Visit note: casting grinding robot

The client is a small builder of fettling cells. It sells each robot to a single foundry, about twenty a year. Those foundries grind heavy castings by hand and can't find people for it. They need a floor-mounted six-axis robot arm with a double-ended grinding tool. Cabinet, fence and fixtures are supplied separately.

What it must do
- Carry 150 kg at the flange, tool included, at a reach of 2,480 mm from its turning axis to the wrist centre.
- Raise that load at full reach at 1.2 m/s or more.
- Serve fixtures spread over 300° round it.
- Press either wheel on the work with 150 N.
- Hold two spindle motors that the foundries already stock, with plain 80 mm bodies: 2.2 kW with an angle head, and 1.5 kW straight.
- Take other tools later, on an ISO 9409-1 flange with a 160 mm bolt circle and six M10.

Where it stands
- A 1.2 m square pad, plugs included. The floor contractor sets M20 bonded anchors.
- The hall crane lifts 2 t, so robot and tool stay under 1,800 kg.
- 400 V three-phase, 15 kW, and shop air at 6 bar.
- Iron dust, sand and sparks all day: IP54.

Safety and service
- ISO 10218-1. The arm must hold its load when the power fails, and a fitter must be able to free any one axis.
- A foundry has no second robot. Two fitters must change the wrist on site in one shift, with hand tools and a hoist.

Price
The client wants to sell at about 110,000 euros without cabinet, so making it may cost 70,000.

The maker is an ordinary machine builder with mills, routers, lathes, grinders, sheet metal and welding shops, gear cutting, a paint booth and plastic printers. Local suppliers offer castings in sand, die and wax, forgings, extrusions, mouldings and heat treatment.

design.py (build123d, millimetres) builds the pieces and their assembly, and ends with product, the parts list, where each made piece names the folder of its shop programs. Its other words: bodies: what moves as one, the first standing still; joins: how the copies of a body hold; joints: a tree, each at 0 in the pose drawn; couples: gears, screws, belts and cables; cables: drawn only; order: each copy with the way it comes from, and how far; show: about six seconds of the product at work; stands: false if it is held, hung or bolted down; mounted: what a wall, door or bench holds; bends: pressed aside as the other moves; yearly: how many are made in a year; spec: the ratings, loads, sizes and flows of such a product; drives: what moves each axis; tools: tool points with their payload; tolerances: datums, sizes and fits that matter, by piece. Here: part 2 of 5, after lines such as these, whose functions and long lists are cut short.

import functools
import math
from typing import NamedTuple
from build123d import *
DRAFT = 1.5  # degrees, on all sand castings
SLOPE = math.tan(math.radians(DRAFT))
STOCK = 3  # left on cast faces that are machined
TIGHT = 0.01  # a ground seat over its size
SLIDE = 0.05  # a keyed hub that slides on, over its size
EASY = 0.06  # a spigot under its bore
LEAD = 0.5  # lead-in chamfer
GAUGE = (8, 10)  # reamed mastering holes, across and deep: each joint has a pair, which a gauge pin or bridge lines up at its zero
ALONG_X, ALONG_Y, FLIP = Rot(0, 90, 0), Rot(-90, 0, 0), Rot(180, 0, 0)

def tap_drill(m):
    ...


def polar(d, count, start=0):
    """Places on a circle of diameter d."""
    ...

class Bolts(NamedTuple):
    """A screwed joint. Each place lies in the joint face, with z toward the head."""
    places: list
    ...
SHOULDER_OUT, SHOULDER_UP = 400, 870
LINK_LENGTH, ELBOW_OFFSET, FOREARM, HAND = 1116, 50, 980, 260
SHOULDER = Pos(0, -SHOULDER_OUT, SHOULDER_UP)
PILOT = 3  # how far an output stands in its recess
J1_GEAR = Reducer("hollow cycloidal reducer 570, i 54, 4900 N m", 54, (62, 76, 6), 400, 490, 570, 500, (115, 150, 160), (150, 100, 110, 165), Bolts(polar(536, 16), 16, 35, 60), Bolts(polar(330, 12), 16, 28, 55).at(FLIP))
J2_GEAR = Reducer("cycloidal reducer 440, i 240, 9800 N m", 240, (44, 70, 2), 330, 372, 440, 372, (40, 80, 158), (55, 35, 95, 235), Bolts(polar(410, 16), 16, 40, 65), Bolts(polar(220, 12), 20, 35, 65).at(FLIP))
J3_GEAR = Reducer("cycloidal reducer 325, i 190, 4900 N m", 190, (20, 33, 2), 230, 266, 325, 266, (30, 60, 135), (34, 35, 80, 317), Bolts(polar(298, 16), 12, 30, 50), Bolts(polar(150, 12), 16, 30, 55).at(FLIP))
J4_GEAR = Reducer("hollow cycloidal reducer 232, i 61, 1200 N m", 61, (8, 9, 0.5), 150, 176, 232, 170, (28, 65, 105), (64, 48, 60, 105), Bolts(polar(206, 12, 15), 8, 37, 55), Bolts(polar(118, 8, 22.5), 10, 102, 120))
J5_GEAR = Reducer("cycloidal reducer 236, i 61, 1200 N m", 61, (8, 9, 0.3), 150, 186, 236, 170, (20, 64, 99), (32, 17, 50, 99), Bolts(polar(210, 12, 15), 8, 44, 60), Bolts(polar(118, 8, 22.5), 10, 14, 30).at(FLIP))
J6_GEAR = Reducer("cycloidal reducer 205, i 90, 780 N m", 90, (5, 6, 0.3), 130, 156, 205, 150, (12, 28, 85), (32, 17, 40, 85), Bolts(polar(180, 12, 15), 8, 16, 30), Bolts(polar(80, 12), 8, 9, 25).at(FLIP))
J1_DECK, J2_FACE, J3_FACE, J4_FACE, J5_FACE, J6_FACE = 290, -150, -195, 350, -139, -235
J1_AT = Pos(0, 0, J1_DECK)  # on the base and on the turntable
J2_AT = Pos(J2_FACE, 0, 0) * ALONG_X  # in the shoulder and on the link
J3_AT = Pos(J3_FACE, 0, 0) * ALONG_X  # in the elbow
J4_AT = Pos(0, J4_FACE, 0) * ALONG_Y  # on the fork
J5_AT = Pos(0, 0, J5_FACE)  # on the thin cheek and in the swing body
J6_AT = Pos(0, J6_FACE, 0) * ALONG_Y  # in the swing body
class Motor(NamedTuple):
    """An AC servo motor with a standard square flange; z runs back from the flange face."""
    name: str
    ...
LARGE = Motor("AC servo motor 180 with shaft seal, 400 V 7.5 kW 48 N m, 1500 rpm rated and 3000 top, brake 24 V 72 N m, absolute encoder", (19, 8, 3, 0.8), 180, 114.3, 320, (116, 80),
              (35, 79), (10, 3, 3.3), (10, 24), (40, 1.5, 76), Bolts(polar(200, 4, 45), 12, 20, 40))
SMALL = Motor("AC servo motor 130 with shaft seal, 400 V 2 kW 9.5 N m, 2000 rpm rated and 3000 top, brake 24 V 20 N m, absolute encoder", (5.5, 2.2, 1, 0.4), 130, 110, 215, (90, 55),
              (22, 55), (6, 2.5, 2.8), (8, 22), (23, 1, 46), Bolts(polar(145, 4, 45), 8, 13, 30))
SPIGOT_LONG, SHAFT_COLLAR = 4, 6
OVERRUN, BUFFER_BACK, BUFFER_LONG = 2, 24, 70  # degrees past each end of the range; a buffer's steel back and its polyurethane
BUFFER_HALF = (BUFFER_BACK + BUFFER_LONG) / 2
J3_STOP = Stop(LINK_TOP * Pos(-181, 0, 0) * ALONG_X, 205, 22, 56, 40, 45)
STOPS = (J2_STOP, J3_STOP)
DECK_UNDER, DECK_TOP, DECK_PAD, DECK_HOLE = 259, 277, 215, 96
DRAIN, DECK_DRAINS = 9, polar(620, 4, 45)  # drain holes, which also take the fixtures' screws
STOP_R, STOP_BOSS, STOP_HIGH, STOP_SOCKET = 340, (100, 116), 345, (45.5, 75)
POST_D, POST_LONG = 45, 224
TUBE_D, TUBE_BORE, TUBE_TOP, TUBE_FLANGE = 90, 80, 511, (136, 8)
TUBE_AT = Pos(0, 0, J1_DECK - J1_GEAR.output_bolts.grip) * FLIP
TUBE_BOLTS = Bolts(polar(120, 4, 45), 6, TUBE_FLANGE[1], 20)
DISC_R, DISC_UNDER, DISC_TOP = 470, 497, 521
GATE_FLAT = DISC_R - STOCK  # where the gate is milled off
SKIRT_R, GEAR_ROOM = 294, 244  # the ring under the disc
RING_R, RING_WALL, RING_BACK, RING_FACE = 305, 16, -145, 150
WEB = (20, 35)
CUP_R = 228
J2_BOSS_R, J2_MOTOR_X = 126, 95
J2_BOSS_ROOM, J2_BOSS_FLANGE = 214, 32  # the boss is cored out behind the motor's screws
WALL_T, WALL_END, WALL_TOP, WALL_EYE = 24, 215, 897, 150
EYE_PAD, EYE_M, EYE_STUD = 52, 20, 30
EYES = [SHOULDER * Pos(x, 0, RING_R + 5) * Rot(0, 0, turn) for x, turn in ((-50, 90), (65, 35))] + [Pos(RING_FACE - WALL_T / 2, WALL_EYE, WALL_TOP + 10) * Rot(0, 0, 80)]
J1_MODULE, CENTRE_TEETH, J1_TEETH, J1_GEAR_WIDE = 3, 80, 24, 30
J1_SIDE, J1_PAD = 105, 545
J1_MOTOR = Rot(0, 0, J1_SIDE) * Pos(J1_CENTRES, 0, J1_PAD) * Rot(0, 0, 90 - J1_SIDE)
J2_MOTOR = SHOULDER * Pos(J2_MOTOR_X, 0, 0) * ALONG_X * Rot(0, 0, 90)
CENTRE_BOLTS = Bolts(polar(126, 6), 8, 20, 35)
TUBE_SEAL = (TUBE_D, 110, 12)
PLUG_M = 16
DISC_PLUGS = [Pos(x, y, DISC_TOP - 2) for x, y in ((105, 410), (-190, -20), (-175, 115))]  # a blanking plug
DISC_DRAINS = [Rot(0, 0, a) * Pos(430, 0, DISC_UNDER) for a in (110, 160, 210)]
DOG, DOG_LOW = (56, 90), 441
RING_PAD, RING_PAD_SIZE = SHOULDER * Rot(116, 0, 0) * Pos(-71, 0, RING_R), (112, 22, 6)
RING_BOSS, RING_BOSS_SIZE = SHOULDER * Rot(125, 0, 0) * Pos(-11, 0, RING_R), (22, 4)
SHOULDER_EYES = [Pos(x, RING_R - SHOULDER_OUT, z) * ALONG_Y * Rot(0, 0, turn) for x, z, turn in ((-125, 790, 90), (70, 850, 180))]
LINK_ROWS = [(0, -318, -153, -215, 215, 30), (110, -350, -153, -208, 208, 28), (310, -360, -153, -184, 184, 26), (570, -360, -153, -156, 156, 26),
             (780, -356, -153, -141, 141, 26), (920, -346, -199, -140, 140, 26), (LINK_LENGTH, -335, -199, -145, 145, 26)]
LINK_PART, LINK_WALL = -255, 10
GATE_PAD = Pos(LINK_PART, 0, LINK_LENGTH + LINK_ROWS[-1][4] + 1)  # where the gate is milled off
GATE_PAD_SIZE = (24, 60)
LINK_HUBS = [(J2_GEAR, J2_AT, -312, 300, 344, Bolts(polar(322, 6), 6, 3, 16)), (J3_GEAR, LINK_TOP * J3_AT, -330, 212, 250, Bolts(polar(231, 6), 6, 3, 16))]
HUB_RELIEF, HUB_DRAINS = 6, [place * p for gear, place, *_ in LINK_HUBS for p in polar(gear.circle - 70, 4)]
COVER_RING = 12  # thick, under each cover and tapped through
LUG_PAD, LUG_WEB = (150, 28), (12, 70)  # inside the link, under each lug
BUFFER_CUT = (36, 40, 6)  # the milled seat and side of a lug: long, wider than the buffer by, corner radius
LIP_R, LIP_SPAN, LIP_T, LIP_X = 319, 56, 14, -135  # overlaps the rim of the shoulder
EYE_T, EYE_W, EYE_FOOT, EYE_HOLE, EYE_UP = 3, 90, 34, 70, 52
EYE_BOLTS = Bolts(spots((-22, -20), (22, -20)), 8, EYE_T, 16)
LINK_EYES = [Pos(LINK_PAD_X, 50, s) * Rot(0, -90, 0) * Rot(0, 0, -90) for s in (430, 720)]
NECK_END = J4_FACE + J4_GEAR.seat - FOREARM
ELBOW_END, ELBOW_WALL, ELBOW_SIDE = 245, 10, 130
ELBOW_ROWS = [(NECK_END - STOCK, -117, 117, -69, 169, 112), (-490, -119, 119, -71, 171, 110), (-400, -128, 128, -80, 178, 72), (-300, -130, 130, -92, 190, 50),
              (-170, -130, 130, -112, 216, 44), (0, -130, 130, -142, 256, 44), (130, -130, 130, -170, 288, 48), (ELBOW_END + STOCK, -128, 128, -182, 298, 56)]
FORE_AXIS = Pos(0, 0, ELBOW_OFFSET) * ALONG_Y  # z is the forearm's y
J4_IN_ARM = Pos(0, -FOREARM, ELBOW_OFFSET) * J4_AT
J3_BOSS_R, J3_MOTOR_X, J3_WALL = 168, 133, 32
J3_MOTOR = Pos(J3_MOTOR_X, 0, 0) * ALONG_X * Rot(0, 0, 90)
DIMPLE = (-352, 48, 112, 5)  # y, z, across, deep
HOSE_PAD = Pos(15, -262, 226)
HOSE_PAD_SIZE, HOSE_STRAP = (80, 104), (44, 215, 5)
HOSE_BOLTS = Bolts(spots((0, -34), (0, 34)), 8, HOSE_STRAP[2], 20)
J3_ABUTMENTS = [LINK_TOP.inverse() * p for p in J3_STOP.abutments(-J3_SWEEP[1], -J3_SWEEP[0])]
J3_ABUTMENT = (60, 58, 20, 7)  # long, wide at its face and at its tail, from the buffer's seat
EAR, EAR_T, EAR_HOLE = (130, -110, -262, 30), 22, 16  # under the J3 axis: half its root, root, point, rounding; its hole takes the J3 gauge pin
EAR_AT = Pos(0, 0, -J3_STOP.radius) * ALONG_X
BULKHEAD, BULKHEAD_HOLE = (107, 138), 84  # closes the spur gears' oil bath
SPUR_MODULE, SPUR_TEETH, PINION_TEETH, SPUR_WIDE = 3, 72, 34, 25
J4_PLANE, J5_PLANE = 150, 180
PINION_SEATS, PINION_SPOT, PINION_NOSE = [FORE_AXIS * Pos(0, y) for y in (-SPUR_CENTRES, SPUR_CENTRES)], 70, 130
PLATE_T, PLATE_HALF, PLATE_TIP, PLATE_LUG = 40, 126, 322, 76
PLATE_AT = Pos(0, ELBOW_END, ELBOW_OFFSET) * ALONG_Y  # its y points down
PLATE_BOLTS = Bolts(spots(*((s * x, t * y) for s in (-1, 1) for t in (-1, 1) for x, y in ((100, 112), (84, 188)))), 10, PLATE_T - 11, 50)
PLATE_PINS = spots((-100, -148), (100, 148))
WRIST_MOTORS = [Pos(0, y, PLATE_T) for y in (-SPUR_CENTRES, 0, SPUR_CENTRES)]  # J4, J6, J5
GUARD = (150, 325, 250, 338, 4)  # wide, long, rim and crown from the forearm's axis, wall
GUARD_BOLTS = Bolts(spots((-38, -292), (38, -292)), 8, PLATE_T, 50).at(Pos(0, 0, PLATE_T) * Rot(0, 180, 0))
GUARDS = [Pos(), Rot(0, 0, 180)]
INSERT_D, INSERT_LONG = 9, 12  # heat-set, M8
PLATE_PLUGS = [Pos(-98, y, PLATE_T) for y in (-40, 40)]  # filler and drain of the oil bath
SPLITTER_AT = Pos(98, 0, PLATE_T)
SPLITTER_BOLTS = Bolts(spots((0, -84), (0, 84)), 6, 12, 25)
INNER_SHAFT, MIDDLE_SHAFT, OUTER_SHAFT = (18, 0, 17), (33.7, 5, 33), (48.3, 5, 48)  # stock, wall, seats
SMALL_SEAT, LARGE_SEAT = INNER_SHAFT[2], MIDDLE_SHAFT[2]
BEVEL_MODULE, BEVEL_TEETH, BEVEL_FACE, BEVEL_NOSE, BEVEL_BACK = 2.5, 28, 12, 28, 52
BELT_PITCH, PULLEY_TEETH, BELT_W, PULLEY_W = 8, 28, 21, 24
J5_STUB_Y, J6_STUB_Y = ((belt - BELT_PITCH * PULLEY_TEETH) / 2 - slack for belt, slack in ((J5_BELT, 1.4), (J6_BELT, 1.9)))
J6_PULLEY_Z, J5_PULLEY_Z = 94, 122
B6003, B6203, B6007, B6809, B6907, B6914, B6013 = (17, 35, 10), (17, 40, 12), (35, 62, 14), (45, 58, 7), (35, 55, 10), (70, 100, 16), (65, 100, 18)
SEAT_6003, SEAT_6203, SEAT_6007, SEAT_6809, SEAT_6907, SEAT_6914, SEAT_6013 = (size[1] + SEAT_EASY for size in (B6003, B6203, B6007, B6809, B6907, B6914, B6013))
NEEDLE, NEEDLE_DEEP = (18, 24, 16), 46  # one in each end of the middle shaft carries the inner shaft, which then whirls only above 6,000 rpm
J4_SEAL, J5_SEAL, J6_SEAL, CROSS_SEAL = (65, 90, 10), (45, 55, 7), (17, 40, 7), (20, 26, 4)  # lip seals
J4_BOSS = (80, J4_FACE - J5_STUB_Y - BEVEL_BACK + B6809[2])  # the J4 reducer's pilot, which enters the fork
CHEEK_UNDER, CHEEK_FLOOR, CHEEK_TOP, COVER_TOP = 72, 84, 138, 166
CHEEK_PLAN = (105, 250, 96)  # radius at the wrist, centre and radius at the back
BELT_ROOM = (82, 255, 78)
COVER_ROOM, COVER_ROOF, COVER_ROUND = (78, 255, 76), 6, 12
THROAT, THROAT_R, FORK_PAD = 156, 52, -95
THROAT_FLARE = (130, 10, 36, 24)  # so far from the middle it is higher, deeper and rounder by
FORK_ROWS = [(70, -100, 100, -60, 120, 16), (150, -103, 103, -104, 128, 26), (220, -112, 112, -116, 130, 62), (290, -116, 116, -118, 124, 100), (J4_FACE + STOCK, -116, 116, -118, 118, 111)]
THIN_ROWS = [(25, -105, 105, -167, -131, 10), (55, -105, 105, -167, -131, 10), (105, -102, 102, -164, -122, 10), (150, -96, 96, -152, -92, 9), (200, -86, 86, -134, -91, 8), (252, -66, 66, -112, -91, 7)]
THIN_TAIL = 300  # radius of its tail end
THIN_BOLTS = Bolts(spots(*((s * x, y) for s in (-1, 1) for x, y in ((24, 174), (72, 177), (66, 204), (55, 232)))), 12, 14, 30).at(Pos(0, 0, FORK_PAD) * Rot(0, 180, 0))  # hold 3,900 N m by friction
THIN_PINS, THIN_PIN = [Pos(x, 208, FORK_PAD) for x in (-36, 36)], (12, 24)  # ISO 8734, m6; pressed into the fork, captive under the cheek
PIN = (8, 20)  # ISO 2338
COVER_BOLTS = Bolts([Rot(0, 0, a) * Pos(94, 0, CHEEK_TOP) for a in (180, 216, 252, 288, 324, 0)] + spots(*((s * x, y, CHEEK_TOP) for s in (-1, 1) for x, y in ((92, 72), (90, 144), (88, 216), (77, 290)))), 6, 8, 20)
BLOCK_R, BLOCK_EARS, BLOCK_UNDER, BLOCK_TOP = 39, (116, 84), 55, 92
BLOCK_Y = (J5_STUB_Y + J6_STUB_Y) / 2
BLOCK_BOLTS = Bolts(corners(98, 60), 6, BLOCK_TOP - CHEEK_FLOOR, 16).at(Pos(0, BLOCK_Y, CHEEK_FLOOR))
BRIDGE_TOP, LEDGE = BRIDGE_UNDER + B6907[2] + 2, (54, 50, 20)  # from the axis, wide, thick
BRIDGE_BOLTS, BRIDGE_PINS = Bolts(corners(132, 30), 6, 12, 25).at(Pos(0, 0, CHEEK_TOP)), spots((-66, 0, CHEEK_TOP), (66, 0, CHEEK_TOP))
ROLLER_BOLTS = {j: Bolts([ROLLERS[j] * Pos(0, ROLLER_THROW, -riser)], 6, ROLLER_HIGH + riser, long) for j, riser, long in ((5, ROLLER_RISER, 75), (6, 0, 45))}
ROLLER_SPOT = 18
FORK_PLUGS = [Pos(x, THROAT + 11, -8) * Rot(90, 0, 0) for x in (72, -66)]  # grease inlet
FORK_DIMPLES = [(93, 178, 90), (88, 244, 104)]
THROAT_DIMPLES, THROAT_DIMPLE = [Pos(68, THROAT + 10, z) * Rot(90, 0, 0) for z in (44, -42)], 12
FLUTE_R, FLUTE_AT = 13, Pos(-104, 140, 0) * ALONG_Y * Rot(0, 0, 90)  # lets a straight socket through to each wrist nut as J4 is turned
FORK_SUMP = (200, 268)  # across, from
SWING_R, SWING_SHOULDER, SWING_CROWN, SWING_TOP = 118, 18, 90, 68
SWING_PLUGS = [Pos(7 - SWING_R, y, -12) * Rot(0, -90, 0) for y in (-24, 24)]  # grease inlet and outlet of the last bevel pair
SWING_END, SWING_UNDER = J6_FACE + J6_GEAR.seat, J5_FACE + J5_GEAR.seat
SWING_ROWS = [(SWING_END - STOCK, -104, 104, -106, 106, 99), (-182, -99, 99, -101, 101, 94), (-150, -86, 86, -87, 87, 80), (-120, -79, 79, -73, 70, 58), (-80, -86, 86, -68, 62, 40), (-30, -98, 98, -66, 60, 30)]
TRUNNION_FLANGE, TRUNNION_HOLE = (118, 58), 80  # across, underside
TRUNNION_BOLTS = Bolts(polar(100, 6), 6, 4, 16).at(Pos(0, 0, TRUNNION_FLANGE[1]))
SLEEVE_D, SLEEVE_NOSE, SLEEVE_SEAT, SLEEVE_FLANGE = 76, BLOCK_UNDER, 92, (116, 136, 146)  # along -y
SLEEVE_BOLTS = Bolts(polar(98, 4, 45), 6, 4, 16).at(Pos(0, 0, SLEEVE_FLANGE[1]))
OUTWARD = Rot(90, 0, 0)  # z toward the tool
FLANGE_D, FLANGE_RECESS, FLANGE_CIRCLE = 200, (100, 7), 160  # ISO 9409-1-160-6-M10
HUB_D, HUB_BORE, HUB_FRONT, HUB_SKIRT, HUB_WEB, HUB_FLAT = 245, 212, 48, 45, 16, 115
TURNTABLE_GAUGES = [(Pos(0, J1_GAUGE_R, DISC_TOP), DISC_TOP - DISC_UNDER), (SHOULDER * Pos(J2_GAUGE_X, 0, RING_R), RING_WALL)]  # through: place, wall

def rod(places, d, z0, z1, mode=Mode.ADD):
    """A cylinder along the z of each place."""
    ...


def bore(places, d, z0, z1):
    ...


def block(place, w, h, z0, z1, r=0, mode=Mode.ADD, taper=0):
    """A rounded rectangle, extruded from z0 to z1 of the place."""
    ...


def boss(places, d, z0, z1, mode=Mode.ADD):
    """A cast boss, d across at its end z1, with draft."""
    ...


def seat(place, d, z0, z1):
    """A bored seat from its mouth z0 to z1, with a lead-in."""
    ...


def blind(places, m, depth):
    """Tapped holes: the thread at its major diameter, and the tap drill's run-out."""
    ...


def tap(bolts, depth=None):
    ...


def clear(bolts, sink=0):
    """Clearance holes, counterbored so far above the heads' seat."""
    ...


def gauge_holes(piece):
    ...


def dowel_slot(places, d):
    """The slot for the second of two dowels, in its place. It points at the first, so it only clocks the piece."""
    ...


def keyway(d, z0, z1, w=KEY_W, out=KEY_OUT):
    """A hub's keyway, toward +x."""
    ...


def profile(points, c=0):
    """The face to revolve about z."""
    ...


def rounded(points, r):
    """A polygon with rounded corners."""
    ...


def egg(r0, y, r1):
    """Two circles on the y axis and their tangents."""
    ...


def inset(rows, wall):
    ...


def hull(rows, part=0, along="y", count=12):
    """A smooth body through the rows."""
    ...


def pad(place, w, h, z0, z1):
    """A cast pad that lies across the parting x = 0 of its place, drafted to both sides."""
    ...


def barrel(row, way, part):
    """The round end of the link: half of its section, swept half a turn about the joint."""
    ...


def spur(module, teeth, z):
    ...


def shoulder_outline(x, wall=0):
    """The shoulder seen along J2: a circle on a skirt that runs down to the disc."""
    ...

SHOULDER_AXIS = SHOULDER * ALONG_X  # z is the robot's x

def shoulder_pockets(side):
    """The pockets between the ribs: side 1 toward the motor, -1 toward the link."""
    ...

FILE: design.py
@functools.cache
def turntable_blank():
    with BuildPart() as blank:
        under = J1_DECK + J1_GEAR.seat - STOCK
        revolve(profile([(0, DISC_UNDER), (GEAR_ROOM - 8, DISC_UNDER), (GEAR_ROOM, DISC_UNDER - 8), (GEAR_ROOM + 2, under), (SKIRT_R, under), (SKIRT_R + 2, DISC_UNDER - 8), (SKIRT_R + 10, DISC_UNDER), (DISC_R, DISC_UNDER), (DISC_R - 0.5, DISC_TOP), (0, DISC_TOP)]))
        fillet(blank.edges().filter_by(GeomType.CIRCLE).group_by(Axis.Z)[-1], 8)
        block(Pos(0, STOP_R - 8, DISC_UNDER) * FLIP, *DOG, -1, DISC_UNDER - DOG_LOW, 8, taper=3)
        with BuildPart(mode=Mode.PRIVATE) as shoulder:
            extrude(shoulder_outline(RING_BACK), RING_FACE - RING_BACK, dir=(1, 0, 0))
            fillet(shoulder.edges().filter_by(Axis.X, reverse=True).filter_by(lambda e: e.center().Z > DISC_TOP + 5), 6)
            for eye in EYES[:2]:
                boss(eye, EYE_PAD, -14, STOCK)
            block(RING_PAD, *RING_PAD_SIZE[:2], -2, RING_PAD_SIZE[2], 6, taper=10)
            boss(RING_BOSS, RING_BOSS_SIZE[0], -2, RING_BOSS_SIZE[1])
            for side in (1, -1):
                add(shoulder_pockets(side), mode=Mode.SUBTRACT)
            bore(SHOULDER * J2_AT, J2_GEAR.body - 2 * STOCK, 0, J2_GEAR.seat + 16)
            bore(SHOULDER * J2_AT, J2_GEAR.body + 6, J2_GEAR.seat + 16, WEB[0] - J2_FACE)
            bore(SHOULDER * J2_AT, 2 * (CUP_R - RING_WALL), J2_GEAR.seat + 46, WEB[0] - J2_FACE)
            bore(SHOULDER_AXIS, LARGE.spigot - 2 * STOCK, 0, RING_FACE)
            bore(SHOULDER_AXIS, 150, 0, J2_MOTOR_X - 16)
            bore(SHOULDER_AXIS, J2_BOSS_ROOM, 0, J2_MOTOR_X - J2_BOSS_FLANGE)
        add(shoulder.part)
        # the wall that guards the J1 motor and carries the third lifting eye
        start = RING_R - SHOULDER_OUT - 10
        wall = rounded([(RING_FACE - 3, y, z) for y, z in ((start, DISC_UNDER + 2), (WALL_END - 12, DISC_UNDER + 2), (WALL_END, WALL_TOP), (start, WALL_TOP))], 12)
        extrude(wall, WALL_T - 3, dir=(-1, 0, 0))
        boss(EYES[2], EYE_PAD - 4, -55, STOCK)
        extrude(Face(Wire.make_polygon([(x, WALL_EYE - 7, z) for x, z in ((RING_FACE - 10, DISC_TOP - 2), (RING_FACE - 10, WALL_TOP - 80), (RING_FACE - 30, WALL_TOP - 80), (70, DISC_TOP - 2))])), 14, dir=(0, 1, 0))
        block(J1_MOTOR, LARGE.square + 8, LARGE.square + 8, DISC_TOP - J1_PAD - 1, STOCK, 20, taper=3)
        bore(J1_MOTOR, LARGE.spigot - 2 * STOCK, -60, 10)
        bore(Pos(), DECK_HOLE, DISC_UNDER - 1, DISC_TOP + 1)
    return blank.part


def make_turntable():
    with BuildPart() as turntable:
        add(turntable_blank())
        bore(J1_AT, 2 * SKIRT_R + 10, 0, J1_GEAR.seat)
        seat(J1_AT, J1_GEAR.body + EASY, J1_GEAR.seat, J1_GEAR.levels[2] + 2)
        seat(Pos(0, 0, DISC_UNDER), TUBE_SEAL[1], 0, TUBE_SEAL[2])
        block(Pos(0, GATE_FLAT + 10), 200, 20, DISC_UNDER, DISC_TOP, mode=Mode.SUBTRACT)
        block(J1_MOTOR, LARGE.square + 12, LARGE.square + 12, 0, 2 * STOCK, mode=Mode.SUBTRACT)
        seat(J1_MOTOR, LARGE.spigot + EASY, 0, -2 * SPIGOT_LONG)
        bore(SHOULDER * J2_AT, 2 * CUP_R + 4, 0, J2_GEAR.seat)
        seat(SHOULDER * J2_AT, J2_GEAR.body + EASY, J2_GEAR.seat, J2_GEAR.seat + 17)
        bore(J2_MOTOR, 2 * J2_BOSS_R + 4, 0, 2 * STOCK)
        seat(J2_MOTOR, LARGE.spigot + EASY, 0, -17)
        for bolts in (J1_GEAR.case.at(J1_AT), J2_GEAR.case.at(SHOULDER * J2_AT), LARGE.bolts.at(J1_MOTOR, J2_MOTOR)):
            tap(bolts)
        tap(EYE_BOLTS.at(*SHOULDER_EYES), RING_WALL + 1)
        for place, wall in TURNTABLE_GAUGES:
            bore(place, GAUGE[0], 1, -wall - 1)
        bore(DISC_DRAINS, DRAIN, -1, DISC_TOP - DISC_UNDER + 1)
        for places, m, deep, spot in TURNTABLE_STUDS:
            bore(places, spot, 0, 2 * STOCK)
            blind(places, m, deep)
    return turntable.part


# studs on spot faces: places, thread, depth, spot face
TURNTABLE_STUDS = [(EYES, EYE_M, EYE_STUD + 4, EYE_PAD + 4), (DISC_PLUGS, PLUG_M, 28, 33)]


# ================================================================ link arm
def link_shell(rows):
    with BuildPart() as shell:
        add(hull(rows, LINK_PART, "z", 22))
        add(barrel(rows[0], -1, LINK_PART))
        add(barrel(rows[-1], 1, LINK_PART))
    return shell.part


def lug_outline(stop):
    """A wedge between the two buffers' backs, with stock on its sides."""
    splay = math.radians(stop.splay)
    side = [(r, (r * math.sin(splay) - BUFFER_HALF + STOCK) / math.cos(splay)) for r in (stop.radius - stop.wide / 2 + 5, stop.radius + stop.wide / 2 - 3)]
    return rounded([(r, -y) for r, y in side] + side[::-1], 2)


def buffer_cuts(stop):
    """Places and size of the milled seats."""
    long, wider, _ = BUFFER_CUT
    return [buffer * Pos(long / 2 - BUFFER_HALF, 0) for buffer in stop.buffers], long, stop.wide + wider


@functools.cache
def link_body():
    with BuildPart() as body:
        add(link_shell(LINK_ROWS))
        for gear, place, *_ in LINK_HUBS:
            boss(place, gear.output + 18 - 6 * (gear is J3_GEAR), -10, PILOT)
            boss(place, gear.circle - 44, PILOT + 1, -HUB_RELIEF, Mode.SUBTRACT)
        for stop in STOPS:
            extrude(stop.hub * Pos(0, 0, stop.high - STOCK) * lug_outline(stop), stop.high + 21, dir=(-1, 0, 0), taper=-2)
            for buffer in stop.buffers:
                block(buffer * Pos(BUFFER_BACK / 2 - BUFFER_HALF - 2, 0), BUFFER_BACK + 8, stop.wide + 4, -24, STOCK, 4, taper=3)
        with BuildSketch(Plane(Pos(LINK_ROWS[0][2] - 2, 0, 0) * ALONG_X * Rot(0, 0, 180))) as lip:
            SlotArc(CenterArc((0, 0), LIP_R, -LIP_SPAN / 2, LIP_SPAN), LIP_T)
        extrude(lip.sketch, LIP_X - LINK_ROWS[0][2] + 2, taper=3)
        for eye in LINK_EYES:
            block(eye * Pos(0, -14), EYE_W + 10, EYE_FOOT + 16, -14, STOCK, 8, taper=3)
        pad(GATE_PAD, *GATE_PAD_SIZE, -9, STOCK)
    return body.part


@functools.cache
def link_room():
    """The hollow, with its two openings"""
    with BuildPart() as room:
        add(link_shell(inset(LINK_ROWS, LINK_WALL)))
        for gear, place, face, opening, cover, _ in LINK_HUBS:
            face -= place.position.X
            boss(place, gear.output + 4, 10, -gear.output_bolts.grip - STOCK, Mode.SUBTRACT)
            boss(place, cover + 20, face - 60, face + COVER_RING, Mode.SUBTRACT)
            rod(place, opening, face - 50, face + 30)
            rod(place, cover + 2 - 2 * STOCK, face - 60, face - STOCK)
            rod(place, gear.circle - 44, -60, -HUB_RELIEF - LINK_WALL)
        for eye in LINK_EYES:
            block(eye * Pos(0, -18), EYE_W, EYE_FOOT, -24, 0, 8, Mode.SUBTRACT)
        for stop in STOPS:
            block(stop.lug, stop.wide + 10, LUG_PAD[0], -LUG_PAD[1], 0, 12, Mode.SUBTRACT)
            block(stop.lug, LUG_WEB[0], 500, -LUG_WEB[1], 0, mode=Mode.SUBTRACT)
    return room.part


def cover_at(hub):
    """The seat of a hub's cover, z outward."""
    return hub[1] * Pos(0, 0, hub[2] - hub[1].position.X) * FLIP


def make_link_arm():
    with BuildPart() as link:
        add(link_body())
        add(link_room(), mode=Mode.SUBTRACT)
        for hub in LINK_HUBS:
            gear, place, _, _, cover, bolts = hub
            seat(place, gear.output + EASY, PILOT, 0)
            bore(cover_at(hub), cover + 2, 0, 60)
            clear(gear.output_bolts.at(place), 2 * STOCK)
            tap(bolts.at(cover_at(hub)), COVER_RING + 1)
        bore(HUB_DRAINS, DRAIN, -30, 0)
        for eye in LINK_EYES:
            block(eye * Pos(0, -14), EYE_W + 20, EYE_FOOT + 26, 0, 2 * STOCK, mode=Mode.SUBTRACT)
        bore(GATE_PAD, 2 * GATE_PAD_SIZE[1], 0, 2 * STOCK)
        tap(EYE_BOLTS.at(*LINK_EYES))
        for stop in STOPS:
            places, long, wide = buffer_cuts(stop)
            for place in places:
                block(place, long, wide, 0, stop.high, BUFFER_CUT[2], Mode.SUBTRACT)
            tap(stop.bolts.at(*stop.buffers))
        gauge_holes("link")
    return link.part


# ================================================================ elbow
@functools.cache
def elbow_body():
    with BuildPart() as body:
        add(hull(ELBOW_ROWS, count=16))
        side = J3_FACE + J3_GEAR.seat - STOCK
        boss(ALONG_X, 2 * J3_BOSS_R - 8, -50, side)
        long, face, tail, start = J3_ABUTMENT
        for place in J3_ABUTMENTS:
            extrude(place * Pos(0, 0, start) * rounded([(0, -face / 2), (long, -tail / 2), (long, tail / 2), (0, face / 2)], 4), 110, dir=(1, 0, 0), taper=-DRAFT)
        half, root, point, r = EAR
        for way in (1, -1):
            extrude(rounded([(0, -half, root), (0, 0, point), (0, half, root)][::way], r), EAR_T / 2, dir=(way, 0, 0), taper=3)
        block(J3_MOTOR, LARGE.square + 12, LARGE.square + 12, -12, STOCK, 22, taper=3)
        y, z, d, deep = DIMPLE
        for turn in (90, -90):
            revolve(Pos(0, y, z) * Rot(0, turn, 0) * profile([(0, ELBOW_SIDE - deep), (d / 2 - deep, ELBOW_SIDE - deep), (d / 2 + deep, ELBOW_SIDE + deep), (0, ELBOW_SIDE + deep)]), Axis((0, y, z), (1, 0, 0)), mode=Mode.SUBTRACT)
        block(HOSE_PAD, *HOSE_PAD_SIZE, -50, STOCK, 14)
    return body.part


@functools.cache
def elbow_room():
    """The hollow, with a bulkhead for the bearings of the spur gears"""
    with BuildPart() as room:
        add(hull(inset(ELBOW_ROWS, ELBOW_WALL), count=16))
        for y0, y1 in ((NECK_END - 10, NECK_END + 36), BULKHEAD, (ELBOW_END - 32, ELBOW_END + 10)):
            block(FORE_AXIS, 400, 700, y0, y1 + STOCK * (y0 == BULKHEAD[0]), mode=Mode.SUBTRACT)
        rod(FORE_AXIS, J4_GEAR.body - 2 * STOCK, NECK_END - 10, NECK_END + 14)
        rod(FORE_AXIS, J4_GEAR.body + 6, NECK_END + 14, NECK_END + 50)
        rod(FORE_AXIS, BULKHEAD_HOLE, 0, ELBOW_END)
        for place, plane in zip(PINION_SEATS, (J4_PLANE, J5_PLANE)):
            rod(place, SPUR_MODULE * (PINION_TEETH + 2) + 10, plane - STOCK, ELBOW_END + 10)
        side = J3_FACE + J3_GEAR.seat
        boss(ALONG_X, 2 * J3_BOSS_R - 10, side - 5, side + 38, Mode.SUBTRACT)
        for place in J3_ABUTMENTS:
            block(place * Pos(J3_ABUTMENT[0] / 2 - 5, 0), 100, 80, 0, 24 - ELBOW_SIDE - J3_STOP.hub.position.X, 16, Mode.SUBTRACT)
        boss(J3_MOTOR, 228, 0, -J3_WALL, Mode.SUBTRACT)
        rod(FORE_AXIS, SPUR_MODULE * (SPUR_TEETH + 2) + 8, J4_PLANE - 3, ELBOW_END + 10)
        rod(J3_AT, J3_GEAR.body - 2 * STOCK, 0, J3_GEAR.seat + 16)
        rod(J3_AT, J3_GEAR.body + 6, J3_GEAR.seat + 16, J3_GEAR.levels[2] + 3)
        rod(J3_MOTOR, LARGE.spigot - 2 * STOCK, -40, 10)
        for turn in (90, -90):
            boss(Pos(0, *DIMPLE[:2]) * Rot(0, turn, 0), DIMPLE[2] + 6, ELBOW_SIDE, ELBOW_SIDE - DIMPLE[3] - ELBOW_WALL, Mode.SUBTRACT)
    return room.part


def make_elbow_housing():
    with BuildPart() as elbow:
        add(elbow_body())
        add(elbow_room(), mode=Mode.SUBTRACT)
        bore(FORE_AXIS, 700, NECK_END - 10, NECK_END)
        seat(FORE_AXIS, J4_GEAR.body + EASY, NECK_END, NECK_END + 15)
        bore(FORE_AXIS, 700, ELBOW_END, ELBOW_END + 10)
        bore(FORE_AXIS, B6013[1] + 20, BULKHEAD[1], J4_PLANE)
        seat(FORE_AXIS, SEAT_6013, BULKHEAD[1], BULKHEAD[1] - B6013[2])
        seat(FORE_AXIS, J4_SEAL[1], J4_HUB, J4_HUB - J4_SEAL[2])
        bore(PINION_SEATS, PINION_SPOT, BULKHEAD[1], J4_PLANE)
        for place in PINION_SEATS:
            seat(place, SEAT_6809, BULKHEAD[1], PINION_NOSE - 1)
        bore(J3_AT, 2 * J3_BOSS_R, 0, J3_GEAR.seat)
        seat(J3_AT, J3_GEAR.body + EASY, J3_GEAR.seat, J3_GEAR.seat + 17)
        bore(J3_MOTOR, 280, 0, 10)
        seat(J3_MOTOR, LARGE.spigot + EASY, 0, -J3_WALL - 1)
        block(HOSE_PAD, HOSE_PAD_SIZE[0] + 10, HOSE_PAD_SIZE[1] + 10, 0, 10, mode=Mode.SUBTRACT)
        for bolts in (J3_GEAR.case.at(J3_AT), J4_GEAR.case.at(J4_IN_ARM), PLATE_BOLTS.at(PLATE_AT), HOSE_BOLTS.at(HOSE_PAD)):
            tap(bolts)
        tap(LARGE.bolts.at(J3_MOTOR), J3_WALL + 2)
        bore(EAR_AT, EAR_HOLE, -EAR_T, EAR_T)
        gauge_holes("elbow")
        bore([PLATE_AT * p for p in PLATE_PINS], PIN[0], 0, -PIN[1] / 2)
    return elbow.part


def plate_outline():
    half = [(PLATE_LUG, PLATE_TIP), (PLATE_LUG, 250), (PLATE_HALF, 205)]
    half += [(x, -y) for x, y in half[::-1]]
    return rounded(half[::-1] + [(-x, y) for x, y in half], 30)


def make_motor_plate():
    with BuildPart() as plate:
        extrude(plate_outline(), PLATE_T, dir=(0, 0, 1))
        for motor in WRIST_MOTORS:
            seat(motor, SMALL.spigot + EASY, 0, -PLATE_T)
        clear(PLATE_BOLTS, 11)
        clear(GUARD_BOLTS.at(*GUARDS))
        tap(SMALL.bolts.at(*WRIST_MOTORS))
        tap(SPLITTER_BOLTS.at(SPLITTER_AT))
        bore(PLATE_PINS, PIN[0], 0, PLATE_T)
        bore(PLATE_PLUGS, tap_drill(PLUG_M), 0, -PLATE_T)
        bore(PLATE_PLUGS, PLUG_M, 0, -PLUG_M)
    return plate.part


def make_motor_guard():
    """A hood over the outer wrist motor, in the motor plate's frame."""
    wide, long, rim, crown, wall = GUARD
    with BuildPart() as guard:
        for gap, mode in ((0, Mode.ADD), (wall, Mode.SUBTRACT)):
            with BuildPart(mode=mode) as hood:
                with Locations((0, -(rim + crown - gap - 60) / 2, PLATE_T + long / 2 + 2.5 * gap)):
                    Box(wide - 2 * gap, crown - gap - rim + 60, long - 7 * gap)
                fillet([e for e in hood.edges() if e.center().Z > PLATE_T + 7 * gap + 1 and e.center().Y < 59 - rim], 52 - gap)
        block(Pos(0, 50 - rim), 2 * wide, 100, 0, 2 * long, mode=Mode.SUBTRACT)
        bore(GUARD_BOLTS.places, INSERT_D, 0, -INSERT_LONG - 2)
    return guard.part


# ================================================================ wrist
def throat(side):
    """The gap between the cheeks, which widens from the middle to one side."""
    half, high, deep, wider = THROAT_FLARE
    with BuildPart() as gap:
        for k in range(8):
            x, flare = half * k / 7, (k / 7) ** 4
            top, back = CHEEK_UNDER - 1 + SLOPE * x + high * flare, THROAT + 2 * SLOPE * x + deep * flare
            add(rounded([(side * x, y, z) for y, z in ((-300, top), (back, top), (back, -220), (-300, -220))], THROAT_R + wider * flare))
        loft()
    return gap.part


def flute(wall):
    extrude(FLUTE_AT * egg(FLUTE_R + wall, 30, FLUTE_R + wall + 4), J4_FACE, dir=(0, 1, 0), mode=Mode.SUBTRACT)


@functools.cache
def fork_body():
    with BuildPart() as body:
        add(hull(FORK_ROWS))
        extrude(Pos(0, 0, 30) * egg(*CHEEK_PLAN), CHEEK_TOP + STOCK - 30, dir=(0, 0, 1))
        for side in (1, -1):
            add(throat(side), mode=Mode.SUBTRACT)
        for x, y, z in FORK_DIMPLES:
            for turn in (90, -90):
                boss(Pos(0, y, z) * Rot(0, turn, 0), 18, 130, x, Mode.SUBTRACT)
        flute(0)
    return body.part


def block_outline(play=0):
    return Pos(0, J6_STUB_Y) * egg(BLOCK_R - play, J5_STUB_Y - J6_STUB_Y, BLOCK_R - play)


@functools.cache
def fork_room():
    """The bevel gears' room and the belts' room"""
    with BuildPart() as room:
        front, back = THROAT + 22, J4_FACE - 22
        extrude(rounded([(x, front, z) for x, z in ((-88, -70), (88, -70), (88, 62), (-88, 62))], 45), back - front, dir=(0, 1, 0))
        with BuildPart():
            rod(ALONG_Y, *FORK_SUMP, back)
            block(Pos(0, back), 300, 300, 40, 200, mode=Mode.SUBTRACT)
        flute(12)
        rod(ALONG_Y, J4_BOSS[0] - 2 * STOCK, back - 1, J4_FACE + 10)
        extrude(Pos(0, 0, 22) * block_outline(-1), 40, dir=(0, 0, 1))
        extrude(Pos(0, 0, 22) * block_outline(STOCK), CHEEK_TOP, dir=(0, 0, 1))
        extrude(Pos(0, 0, CHEEK_FLOOR + STOCK) * egg(*BELT_ROOM), 70, dir=(0, 0, 1))
        rod(Pos(), B6914[1] - 2 * STOCK, CHEEK_UNDER - 10, CHEEK_TOP)
        for side in (-1, 1):
            block(Pos(side * (LEDGE[0] + 20), 0), 40, LEDGE[1], CHEEK_TOP - LEDGE[2], CHEEK_TOP + STOCK, 6, Mode.SUBTRACT)
    return room.part


FRONT_BEARING = THROAT + 10  # where the inner shaft ends
FORK_PAD_END = THIN_ROWS[-1][0] + 3


def make_wrist_fork():
    with BuildPart() as fork:
        add(fork_body())
        add(fork_room(), mode=Mode.SUBTRACT)
        bore(J4_AT, 400, 0, 10)
        seat(J4_AT, J4_BOSS[0] + EASY, 0, -24)
        bore(ALONG_Y, SEAT_6003, FRONT_BEARING, FRONT_BEARING + 20)
        bore(ALONG_Y, B6003[1] - 8, FRONT_BEARING - 1, FRONT_BEARING)
        block(Pos(0, 150), 300, 600, CHEEK_TOP, CHEEK_TOP + 10, mode=Mode.SUBTRACT)
        block(Pos(0, BLOCK_Y), BLOCK_EARS[0] + 4, BLOCK_EARS[1] + 20, CHEEK_FLOOR, CHEEK_FLOOR + 10, 12, Mode.SUBTRACT)
        extrude(Pos(0, 0, 60) * block_outline(), 40, dir=(0, 0, 1), mode=Mode.SUBTRACT)
        bore(Pos(), SEAT_6914, CHEEK_UNDER - 10, CHEEK_TOP)
        block(Pos(0, FORK_PAD_END - 85), 260, 170, FORK_PAD - 40, FORK_PAD, mode=Mode.SUBTRACT)
        for bolts in (J4_GEAR.output_bolts.at(J4_AT), COVER_BOLTS, THIN_BOLTS, BRIDGE_BOLTS):
            tap(bolts)
        tap(BLOCK_BOLTS, 12)
        bore(THIN_PINS, THIN_PIN[0], 0, THIN_PIN[1] / 2)
        bore(BRIDGE_PINS, PIN[0], 0, -PIN[1] / 2)
        bore(FORK_PLUGS, 26, 0, 20)
        blind(FORK_PLUGS, PLUG_M, 20)
        bore(THROAT_DIMPLES, THROAT_DIMPLE, 0, 20)
        gauge_holes("fork")
        for bolts in ROLLER_BOLTS.values():
            bore(bolts.places, ROLLER_SPOT, 0, STOCK)
            tap(bolts)
    return fork.part


def make_fork_cover():
    with BuildPart() as cover:
        extrude(Pos(0, 0, CHEEK_TOP) * egg(*CHEEK_PLAN), COVER_TOP - CHEEK_TOP, dir=(0, 0, 1))
        fillet(cover.edges().group_by(Axis.Z)[-1], COVER_ROUND)
        extrude(Pos(0, 0, CHEEK_TOP) * egg(*COVER_ROOM), COVER_TOP - COVER_ROOF - CHEEK_TOP, dir=(0, 0, 1), mode=Mode.SUBTRACT)
        clear(COVER_BOLTS)
        for place in COVER_BOLTS.heads:
            extrude(scallop_at(place) * egg(7, 20, 7), 30, dir=(0, 0, 1), mode=Mode.SUBTRACT)
    return cover.part


def scallop_at(head):
    """The recess round a screw's head: its y points out through the cover's rim."""
    x, y, z = head.position
    out = math.degrees(math.atan2(y - min(max(y, 0), CHEEK_PLAN[1]), x))
    return Pos(x, y, z) * Rot(0, 0, out - 90)


@functools.cache
def thin_body():
    with BuildPart() as body:
        add(hull(THIN_ROWS))
        rod(Pos(0, THIN_ROWS[-1][0] - 1 - THIN_TAIL), 2 * THIN_TAIL, -200, 0, Mode.INTERSECT)
        y, _, r, low, high, edge = THIN_ROWS[0]
        with BuildPart() as end:
            extrude(Face(Wire.make_polygon([(0, y, low), (2 * r, y, low + SLOPE * 2 * r), (2 * r, y, high - SLOPE * 2 * r), (0, y, high)])), 2 * r, dir=(0, -1, 0))
            extrude(Pos(0, 0, low) * egg(r, 2 * y, r), high - low, dir=(0, 0, 1), mode=Mode.INTERSECT)
            fillet(end.edges().filter_by(Axis.Z, reverse=True).filter_by(lambda e: e.center().X > 1 and e.center().Y < y - 1), edge)
            mirror(about=Plane.YZ)
    return body.part


THIN_SLOT, THIN_PIN_DEEP = dowel_slot(THIN_PINS, THIN_PIN[0]), THIN_PIN[1] / 2 + LEAD  # both dowels take J5's torque


def make_thin_cheek():
    with BuildPart() as cheek:
        add(thin_body())
        block(Pos(0, 100), 300, 400, FORK_PAD, 0, mode=Mode.SUBTRACT)
        bore(J5_AT, 2 * SWING_R + 8, PILOT, 60)
        seat(J5_AT, J5_GEAR.output + EASY, PILOT, 0)
        clear(J5_GEAR.output_bolts.at(J5_AT), 20)
        clear(THIN_BOLTS, 50)
        bore(THIN_PINS[0], THIN_PIN[0], 0, -THIN_PIN_DEEP)
        extrude(THIN_SLOT, THIN_PIN_DEEP, dir=(0, 0, -1), mode=Mode.SUBTRACT)
    return cheek.part


@functools.cache
def swing_body():
    with BuildPart() as body:
        low, high = SWING_UNDER - STOCK, SWING_TOP + STOCK
        revolve(profile([(0, low), (SWING_R, low), (SWING_R, SWING_SHOULDER), (SWING_CROWN, high), (0, high)]))
        fillet(body.edges().filter_by_position(Axis.Z, SWING_SHOULDER - 1, SWING_SHOULDER + 1).filter_by(GeomType.CIRCLE), 50)
        fillet(body.edges().group_by(Axis.Z)[-1], 16)
        add(hull(SWING_ROWS))
    return body.part


@functools.cache
def swing_room():
    """The room of the last bevel pair"""
    with BuildPart() as room:
        low = SWING_UNDER
        revolve(profile([(0, low - 10), (J5_GEAR.body / 2 - STOCK, low - 10), (J5_GEAR.body / 2 - STOCK, low + 14), (J5_GEAR.body / 2 + 3, low + 14), (J5_GEAR.body / 2 + 3, low + 30), (102, low + 44), (102, 12), (84, 42), (TRUNNION_HOLE / 2, 42), (TRUNNION_HOLE / 2, SWING_TOP + 10), (0, SWING_TOP + 10)]))
        rod(OUTWARD, SLEEVE_D + 2, 60, SLEEVE_SEAT + 2)
        rod(OUTWARD, SLEEVE_D - 2 * STOCK, SLEEVE_SEAT, 160)
        rod(OUTWARD, J6_GEAR.body - 2 * STOCK, 2 - J6_FACE - J6_GEAR.levels[2], 10 - SWING_END)
    return room.part


def make_swing_body():
    with BuildPart() as swing:
        add(swing_body())
        add(swing_room(), mode=Mode.SUBTRACT)
        bore(J5_AT, 2 * SWING_R + 6, 0, J5_GEAR.seat)
        seat(J5_AT, J5_GEAR.body + EASY, J5_GEAR.seat, J5_GEAR.seat + 15)
        bore(Pos(), 2 * SWING_CROWN + 4, SWING_TOP, SWING_TOP + 10)
        seat(Pos(), TRUNNION_FLANGE[0], SWING_TOP, TRUNNION_FLANGE[1])
        bore(J6_AT, 300, 0, J6_GEAR.seat)
        seat(J6_AT, J6_GEAR.body + EASY, J6_GEAR.seat, J6_GEAR.levels[2] + 1)
        bore(OUTWARD, SLEEVE_FLANGE[0] + 2, SLEEVE_FLANGE[1], 160)
        seat(OUTWARD, SLEEVE_D, SLEEVE_FLANGE[1], 70)
        for bolts in (J5_GEAR.case.at(J5_AT), J6_GEAR.case.at(J6_AT), TRUNNION_BOLTS, SLEEVE_BOLTS.at(OUTWARD)):
            tap(bolts)
        bore(SWING_PLUGS, 26, 0, 10)
        blind(SWING_PLUGS, PLUG_M, 20)
        gauge_holes("swing")
    return swing.part


# ================================================================ turned pieces and gears
def stepped(outside, inside):
    """A turned outline from steps of (diameter, from, to); no inside steps: solid."""
    points = [(d / 2, z) for d, *ends in outside for z in ends]
    return points + ([(d / 2, z) for d, *ends in inside[::-1] for z in ends[::-1]] or [(0, outside[-1][2]), (0, outside[0][1])])


def spin(steps, c=LEAD):
    revolve(profile(stepped(*steps), c), Axis.Z)


def cut_teeth(module, teeth, z0, z1):
    ring = Face(Wire.make_circle(module * (teeth + 4) / 2, Plane.XY.offset(z0)), [spur(module, teeth, z0).outer_wire()])
    extrude(ring, z1 - z0, dir=(0, 0, 1), mode=Mode.SUBTRACT)


def tips(module, teeth):
    return module * (teeth + 2)


TUBE_LONG = TUBE_TOP - TUBE_AT.position.Z
CABLE_TUBE = ([(TUBE_D, -TUBE_LONG, -12), (DECK_HOLE - 2, -12, 0), (TUBE_FLANGE[0], 0, TUBE_FLANGE[1])], [(TUBE_BORE, -TUBE_LONG, TUBE_FLANGE[1])])
STOP_POST = ([(POST_D, -STOP_SOCKET[1], POST_LONG - STOP_SOCKET[1])], [])
CENTRE_GEAR = ([(tips(J1_MODULE, CENTRE_TEETH), -PILOT, J1_GEAR_WIDE - PILOT)], [(J1_GEAR.shaft[0] + EASY, -PILOT, 0), (J1_GEAR.shaft[1], 0, J1_GEAR_WIDE - PILOT)])
CENTRE_AT = J1_AT * Rot(0, 0, J1_SIDE) * Pos(0, 0, J1_GEAR.shaft[3])
J4_HUB = BULKHEAD[1] - B6013[2]
J4_NOSE = J4_HUB - J4_SEAL[2] - 1
J4_BACK, J5_BACK = J4_PLANE + SPUR_WIDE, J5_PLANE + SPUR_WIDE
SPUR_HOLES, SPUR_HOLE = polar(146, 6, 30), 25

# The three long shafts slide into their rear hubs, up to a lip, so that the wrist comes off with its twelve nuts.
# Bearings, J4 gear, J5 gear and coupling stand in one captive row between the bulkhead and the J6 motor.
# They run in an oil bath, with a lip seal round each of the three shafts.
J4_LIP, J5_LIP = J4_BACK - 22, J5_BACK - 11
J4_WHEEL = ([(B6013[0] + TIGHT, J4_NOSE, BULKHEAD[1]), (74, BULKHEAD[1], J4_PLANE), (tips(SPUR_MODULE, SPUR_TEETH), J4_PLANE, J4_BACK)],
            [(OUTER_SHAFT[2] + SLIDE, J4_NOSE, J4_LIP), (42, J4_LIP, J4_LIP + 4), (J5_SEAL[1], J4_LIP + 4, J4_BACK - B6809[2]), (SEAT_6809, J4_BACK - B6809[2], J4_BACK)])
J5_WHEEL = ([(B6809[0] + TIGHT, J4_LIP + 5, J4_BACK), (48, J4_BACK, J5_PLANE), (tips(SPUR_MODULE, SPUR_TEETH), J5_PLANE, J5_BACK)],
            [(LARGE_SEAT + SLIDE, J4_LIP + 5, J5_LIP), (26, J5_LIP, J5_LIP + 3), (J6_SEAL[1], J5_LIP + 3, J5_BACK)])
PINION_WASHER_T = 4


class Pinion(NamedTuple):
    """A pinion in its motor's frame. An end screw draws its hub against the shaft's collar; its nose, if it has one, runs in a bearing."""
    motor: Motor
    module: int
    teeth: int
    span: tuple
    hub: int
    floor: int  # from the shaft's end to the washer
    screw: int
    nose: int = 0

    @property
    def steps(self):
        d, long = self.motor.shaft
        nose = [(B6809[0] + TIGHT, self.nose, self.nose + B6809[2]), (B6809[0] + 4, self.nose + B6809[2], self.span[0])] if self.nose else []
        return ([*nose, (tips(self.module, self.teeth), *self.span), (self.hub, self.span[1], -SHAFT_COLLAR)],
                [(d + 8, self.nose or self.span[0], -long - self.floor), (d + 0.02, -long - self.floor, -SHAFT_COLLAR)])

    @property
    def bolts(self):
        return Bolts([self.motor.tip], self.motor.end[0], self.floor + PINION_WASHER_T, self.screw)


J1_TEETH_LOW, MOTOR_FACE = CENTRE_AT.position.Z - PILOT - J1_PAD, ELBOW_END + PLATE_T
J1_PINION = Pinion(LARGE, J1_MODULE, J1_TEETH, (J1_TEETH_LOW - 1, J1_TEETH_LOW + J1_GEAR_WIDE + 1), 56, 1, 25)
J4_PINION, J5_PINION = (Pinion(SMALL, SPUR_MODULE, PINION_TEETH, (y - 1 - MOTOR_FACE, y + SPUR_WIDE + 1 - MOTOR_FACE), 42, 22, 45, PINION_NOSE - MOTOR_FACE) for y in (J4_PLANE, J5_PLANE))
SHAFT, COLLAR = SMALL_SEAT + TIGHT, 22
PULLEY_GAP = 5  # a spacer between each stub's upper bearing and its pulley
STUB_BEARINGS = {j: (BLOCK_UNDER, z - PULLEY_GAP - B6203[2]) for j, z in ((5, J5_PULLEY_Z), (6, J6_PULLEY_Z))}
END_WASHER, END_SHORT = (6.6, 25, 3), 0.5  # the shaft ends short of the pulley's face, so that the washer clamps the pulley
END_BOLTS = {j: Bolts([Pos(0, 0, z + PULLEY_W - END_SHORT)], 6, END_WASHER[2] + END_SHORT, 16) for j, z in ((5, J5_PULLEY_Z), (6, J6_PULLEY_Z))}
SLEEVE_BEARINGS = (SLEEVE_NOSE + 5, SLEEVE_FLANGE[1] - 1 - B6003[2])
TRUNNION_BEARINGS = (54, 75)
BEVEL_KEY = (BEVEL_NOSE + BEVEL_BACK) / 2
HOLLOW_SUNK, HOLLOW_TOP = 3, J5_PULLEY_Z - 2  # the hollow pulley's circlip lies in a recess


class Circlip(NamedTuple):
    """DIN 471 or 472 in its groove; it bears on the level z from the side way."""
    groove: float
    free_edge: float
    thick: float
    wide: float
    z: float
    way: int

    @property
    def span(self):
        return sorted((self.z, self.z + self.way * self.wide))


SLEEVE_CLIP, TRUNNION_CLIP = Circlip(37, 30.2, 1.5, 1.6, SLEEVE_BEARINGS[0], -1), Circlip(65, 54, 2, 2.15, TRUNNION_BEARINGS[0], -1)
PULLEY_CLIP = Circlip(31.3, 38.7, 1.5, 1.6, J6_PULLEY_Z + PULLEY_W - HOLLOW_SUNK, 1)


def collared(bearings, wide, end):
    """A bevel gear's shaft, with a collar between its two bearings."""
    return [(SHAFT, BEVEL_NOSE, bearings[0] + wide), (COLLAR, bearings[0] + wide, bearings[1]), (SHAFT, bearings[1], end)], []


J6_END = -J6_FACE - J6_GEAR.levels[2] + 35
CROSS_END = J5_FACE + J5_GEAR.levels[2] - 35
CROSS_JOURNAL, CROSS_SEAL_Z = CROSS_SEAL[0] - 0.1, HOLLOW_TOP - CROSS_SEAL[2]
# shafts: steps, keyseats as (diameter, middle)
J5_STUB = collared(STUB_BEARINGS[5], B6203[2], J5_PULLEY_Z + PULLEY_W - END_SHORT), [(SMALL_SEAT, BEVEL_KEY), (SMALL_SEAT, J5_PULLEY_Z + PULLEY_W / 2)]
J6_STUB = collared(STUB_BEARINGS[6], B6203[2], J6_PULLEY_Z + PULLEY_W - END_SHORT), [(SMALL_SEAT, BEVEL_KEY), (SMALL_SEAT, J6_PULLEY_Z + PULLEY_W / 2)]
J6_SHAFT = collared(SLEEVE_BEARINGS, B6003[2], J6_END), [(SMALL_SEAT, BEVEL_KEY), (SMALL_SEAT, J6_END - 15)]
CROSS_SHAFT = ([(SHAFT, CROSS_END, CROSS_END + 35.5), (CROSS_SEAL[0], CROSS_END + 35.5, CROSS_SEAL_Z - 6), (CROSS_JOURNAL, CROSS_SEAL_Z - 6, J5_PULLEY_Z), (SHAFT, J5_PULLEY_Z, J5_PULLEY_Z + PULLEY_W - END_SHORT)],
               []), [(SMALL_SEAT, CROSS_END + 15), (SMALL_SEAT, J5_PULLEY_Z + PULLEY_W / 2)]
HOLLOW_SHAFT = ([(LARGE_SEAT + TIGHT, BEVEL_NOSE, BEVEL_BACK), (B6007[0] + TIGHT, BEVEL_BACK, TRUNNION_BEARINGS[0] + B6007[2]), (41, TRUNNION_BEARINGS[0] + B6007[2], TRUNNION_BEARINGS[1]),
                 (B6007[0] + TIGHT, TRUNNION_BEARINGS[1], J6_PULLEY_Z), (LARGE_SEAT + TIGHT, J6_PULLEY_Z, HOLLOW_TOP)],
                [(CROSS_SEAL[0] + 2, BEVEL_NOSE, CROSS_SEAL_Z), (CROSS_SEAL[1], CROSS_SEAL_Z, HOLLOW_TOP)]), [(LARGE_SEAT, BEVEL_KEY), (LARGE_SEAT, (J6_PULLEY_Z + PULLEY_CLIP.z) / 2)]


def long_shaft(sizes, start, first, last, end, keys, needles=False):
    """Bar or pipe as sold, with a ground seat at each end; z is the forearm's y."""
    d, wall, ground = sizes
    inside = [(d - 2 * wall, start, end)] if wall else []
    if needles:
        inside = [(NEEDLE[1], start, start + NEEDLE_DEEP), (d - 2 * wall, start + NEEDLE_DEEP, end - NEEDLE_DEEP), (NEEDLE[1], end - NEEDLE_DEEP, end)]
    return ([(ground + TIGHT, start, first), (d, first, last), (ground + TIGHT, last, end)], inside), [(ground, z) for z in keys]


MOTOR_TIP = MOTOR_FACE - SMALL.shaft[1]
OUTER_START, MIDDLE_START = J4_FACE + J4_GEAR.levels[2] - 36 - FOREARM, J5_STUB_Y + BEVEL_NOSE - FOREARM
OUTER = long_shaft(OUTER_SHAFT, OUTER_START, OUTER_START + 40, J4_NOSE - 2, J4_LIP - 1, (OUTER_START + 18, J4_LIP - 15))
MIDDLE = long_shaft(MIDDLE_SHAFT, MIDDLE_START, J5_STUB_Y + BEVEL_BACK - FOREARM, J4_LIP + 3, J5_LIP - 1, (J5_STUB_Y + BEVEL_KEY - FOREARM, J5_LIP - 15), True)
INNER = long_shaft(INNER_SHAFT, FRONT_BEARING - FOREARM, J6_STUB_Y + BEVEL_BACK - FOREARM, J5_LIP, MOTOR_TIP - 1, (J6_STUB_Y + BEVEL_KEY - FOREARM, MOTOR_TIP - 13))
NEEDLES = (MIDDLE_START + NEEDLE_DEEP - NEEDLE[2], J5_LIP - 1 - NEEDLE_DEEP)
TRUNNION_ENDS = (TRUNNION_BEARINGS[0] - 6, TRUNNION_BEARINGS[1] + B6007[2] + 3)
TRUNNION = ([(74, TRUNNION_ENDS[0], TRUNNION_FLANGE[1]), (TRUNNION_FLANGE[0] - EASY, TRUNNION_FLANGE[1], SWING_TOP), (78, SWING_TOP, CHEEK_UNDER), (B6914[0] + TIGHT, CHEEK_UNDER, TRUNNION_ENDS[1])],
            [(SEAT_6007, TRUNNION_ENDS[0], TRUNNION_ENDS[1] - 3), (56, TRUNNION_ENDS[1] - 3, TRUNNION_ENDS[1])])
SLEEVE = ([(SLEEVE_D - EASY, SLEEVE_NOSE, SLEEVE_FLANGE[1]), SLEEVE_FLANGE], [(SEAT_6003, SLEEVE_NOSE, SLEEVE_FLANGE[1] - 1), (30, SLEEVE_FLANGE[1] - 1, SLEEVE_FLANGE[2])])
FLANGE_T = HAND + J6_FACE
TOOL_FLANGE = ([(FLANGE_D - EASY, -PILOT, FLANGE_T)], [(J6_GEAR.output + EASY, -PILOT, 0), (50, 0, FLANGE_T - FLANGE_RECESS[1]), (FLANGE_RECESS[0], FLANGE_T - FLANGE_RECESS[1], FLANGE_T)])
FLANGE_TOP = Pos(0, 0, FLANGE_T)
CARRIER_HUB = ([(HUB_D, -HUB_SKIRT, HUB_FRONT)], [(HUB_BORE, -HUB_SKIRT, -12), (FLANGE_D, -12, 0), (120, 0, HUB_WEB), (HUB_BORE, HUB_WEB, HUB_FRONT)])


def make_cable_tube():
    with BuildPart() as tube:
        spin(CABLE_TUBE, 1)
        clear(TUBE_BOLTS)
    return tube.part


def make_stop_post():
    with BuildPart() as post:
        spin(STOP_POST, 1)
    return post.part


def make_centre_gear():
    with BuildPart() as gear:
        spin(CENTRE_GEAR)
        cut_teeth(J1_MODULE, CENTRE_TEETH, *CENTRE_GEAR[0][0][1:])
        clear(CENTRE_BOLTS, 10)
    return gear.part


def spur_wheel(steps):
    with BuildPart() as wheel:
        spin(steps)
        cut_teeth(SPUR_MODULE, SPUR_TEETH, *steps[0][-1][1:])
        bore(SPUR_HOLES, SPUR_HOLE, *steps[0][-1][1:])
        (d, start, _), (_, _, lip) = steps[1][:2]
        keyway(d, start, lip)
    return wheel.part


def make_j4_gear():
    return spur_wheel(J4_WHEEL)


def make_j5_gear():
    return spur_wheel(J5_WHEEL)


def pinion(sizes):
    with BuildPart() as wheel:
        spin(sizes.steps)
        cut_teeth(sizes.module, sizes.teeth, *sizes.span)
        wide, _, deep = sizes.motor.key
        keyway(sizes.motor.shaft[0], *sizes.steps[1][-1][1:], wide, deep)
    return wheel.part


def make_j1_pinion():
    return pinion(J1_PINION)


def make_j4_pinion():
    return pinion(J4_PINION)


def make_j5_pinion():
    return pinion(J5_PINION)


def groove(clip):
    add(ring(*sorted((clip.groove, clip.free_edge)), *clip.span), mode=Mode.SUBTRACT)
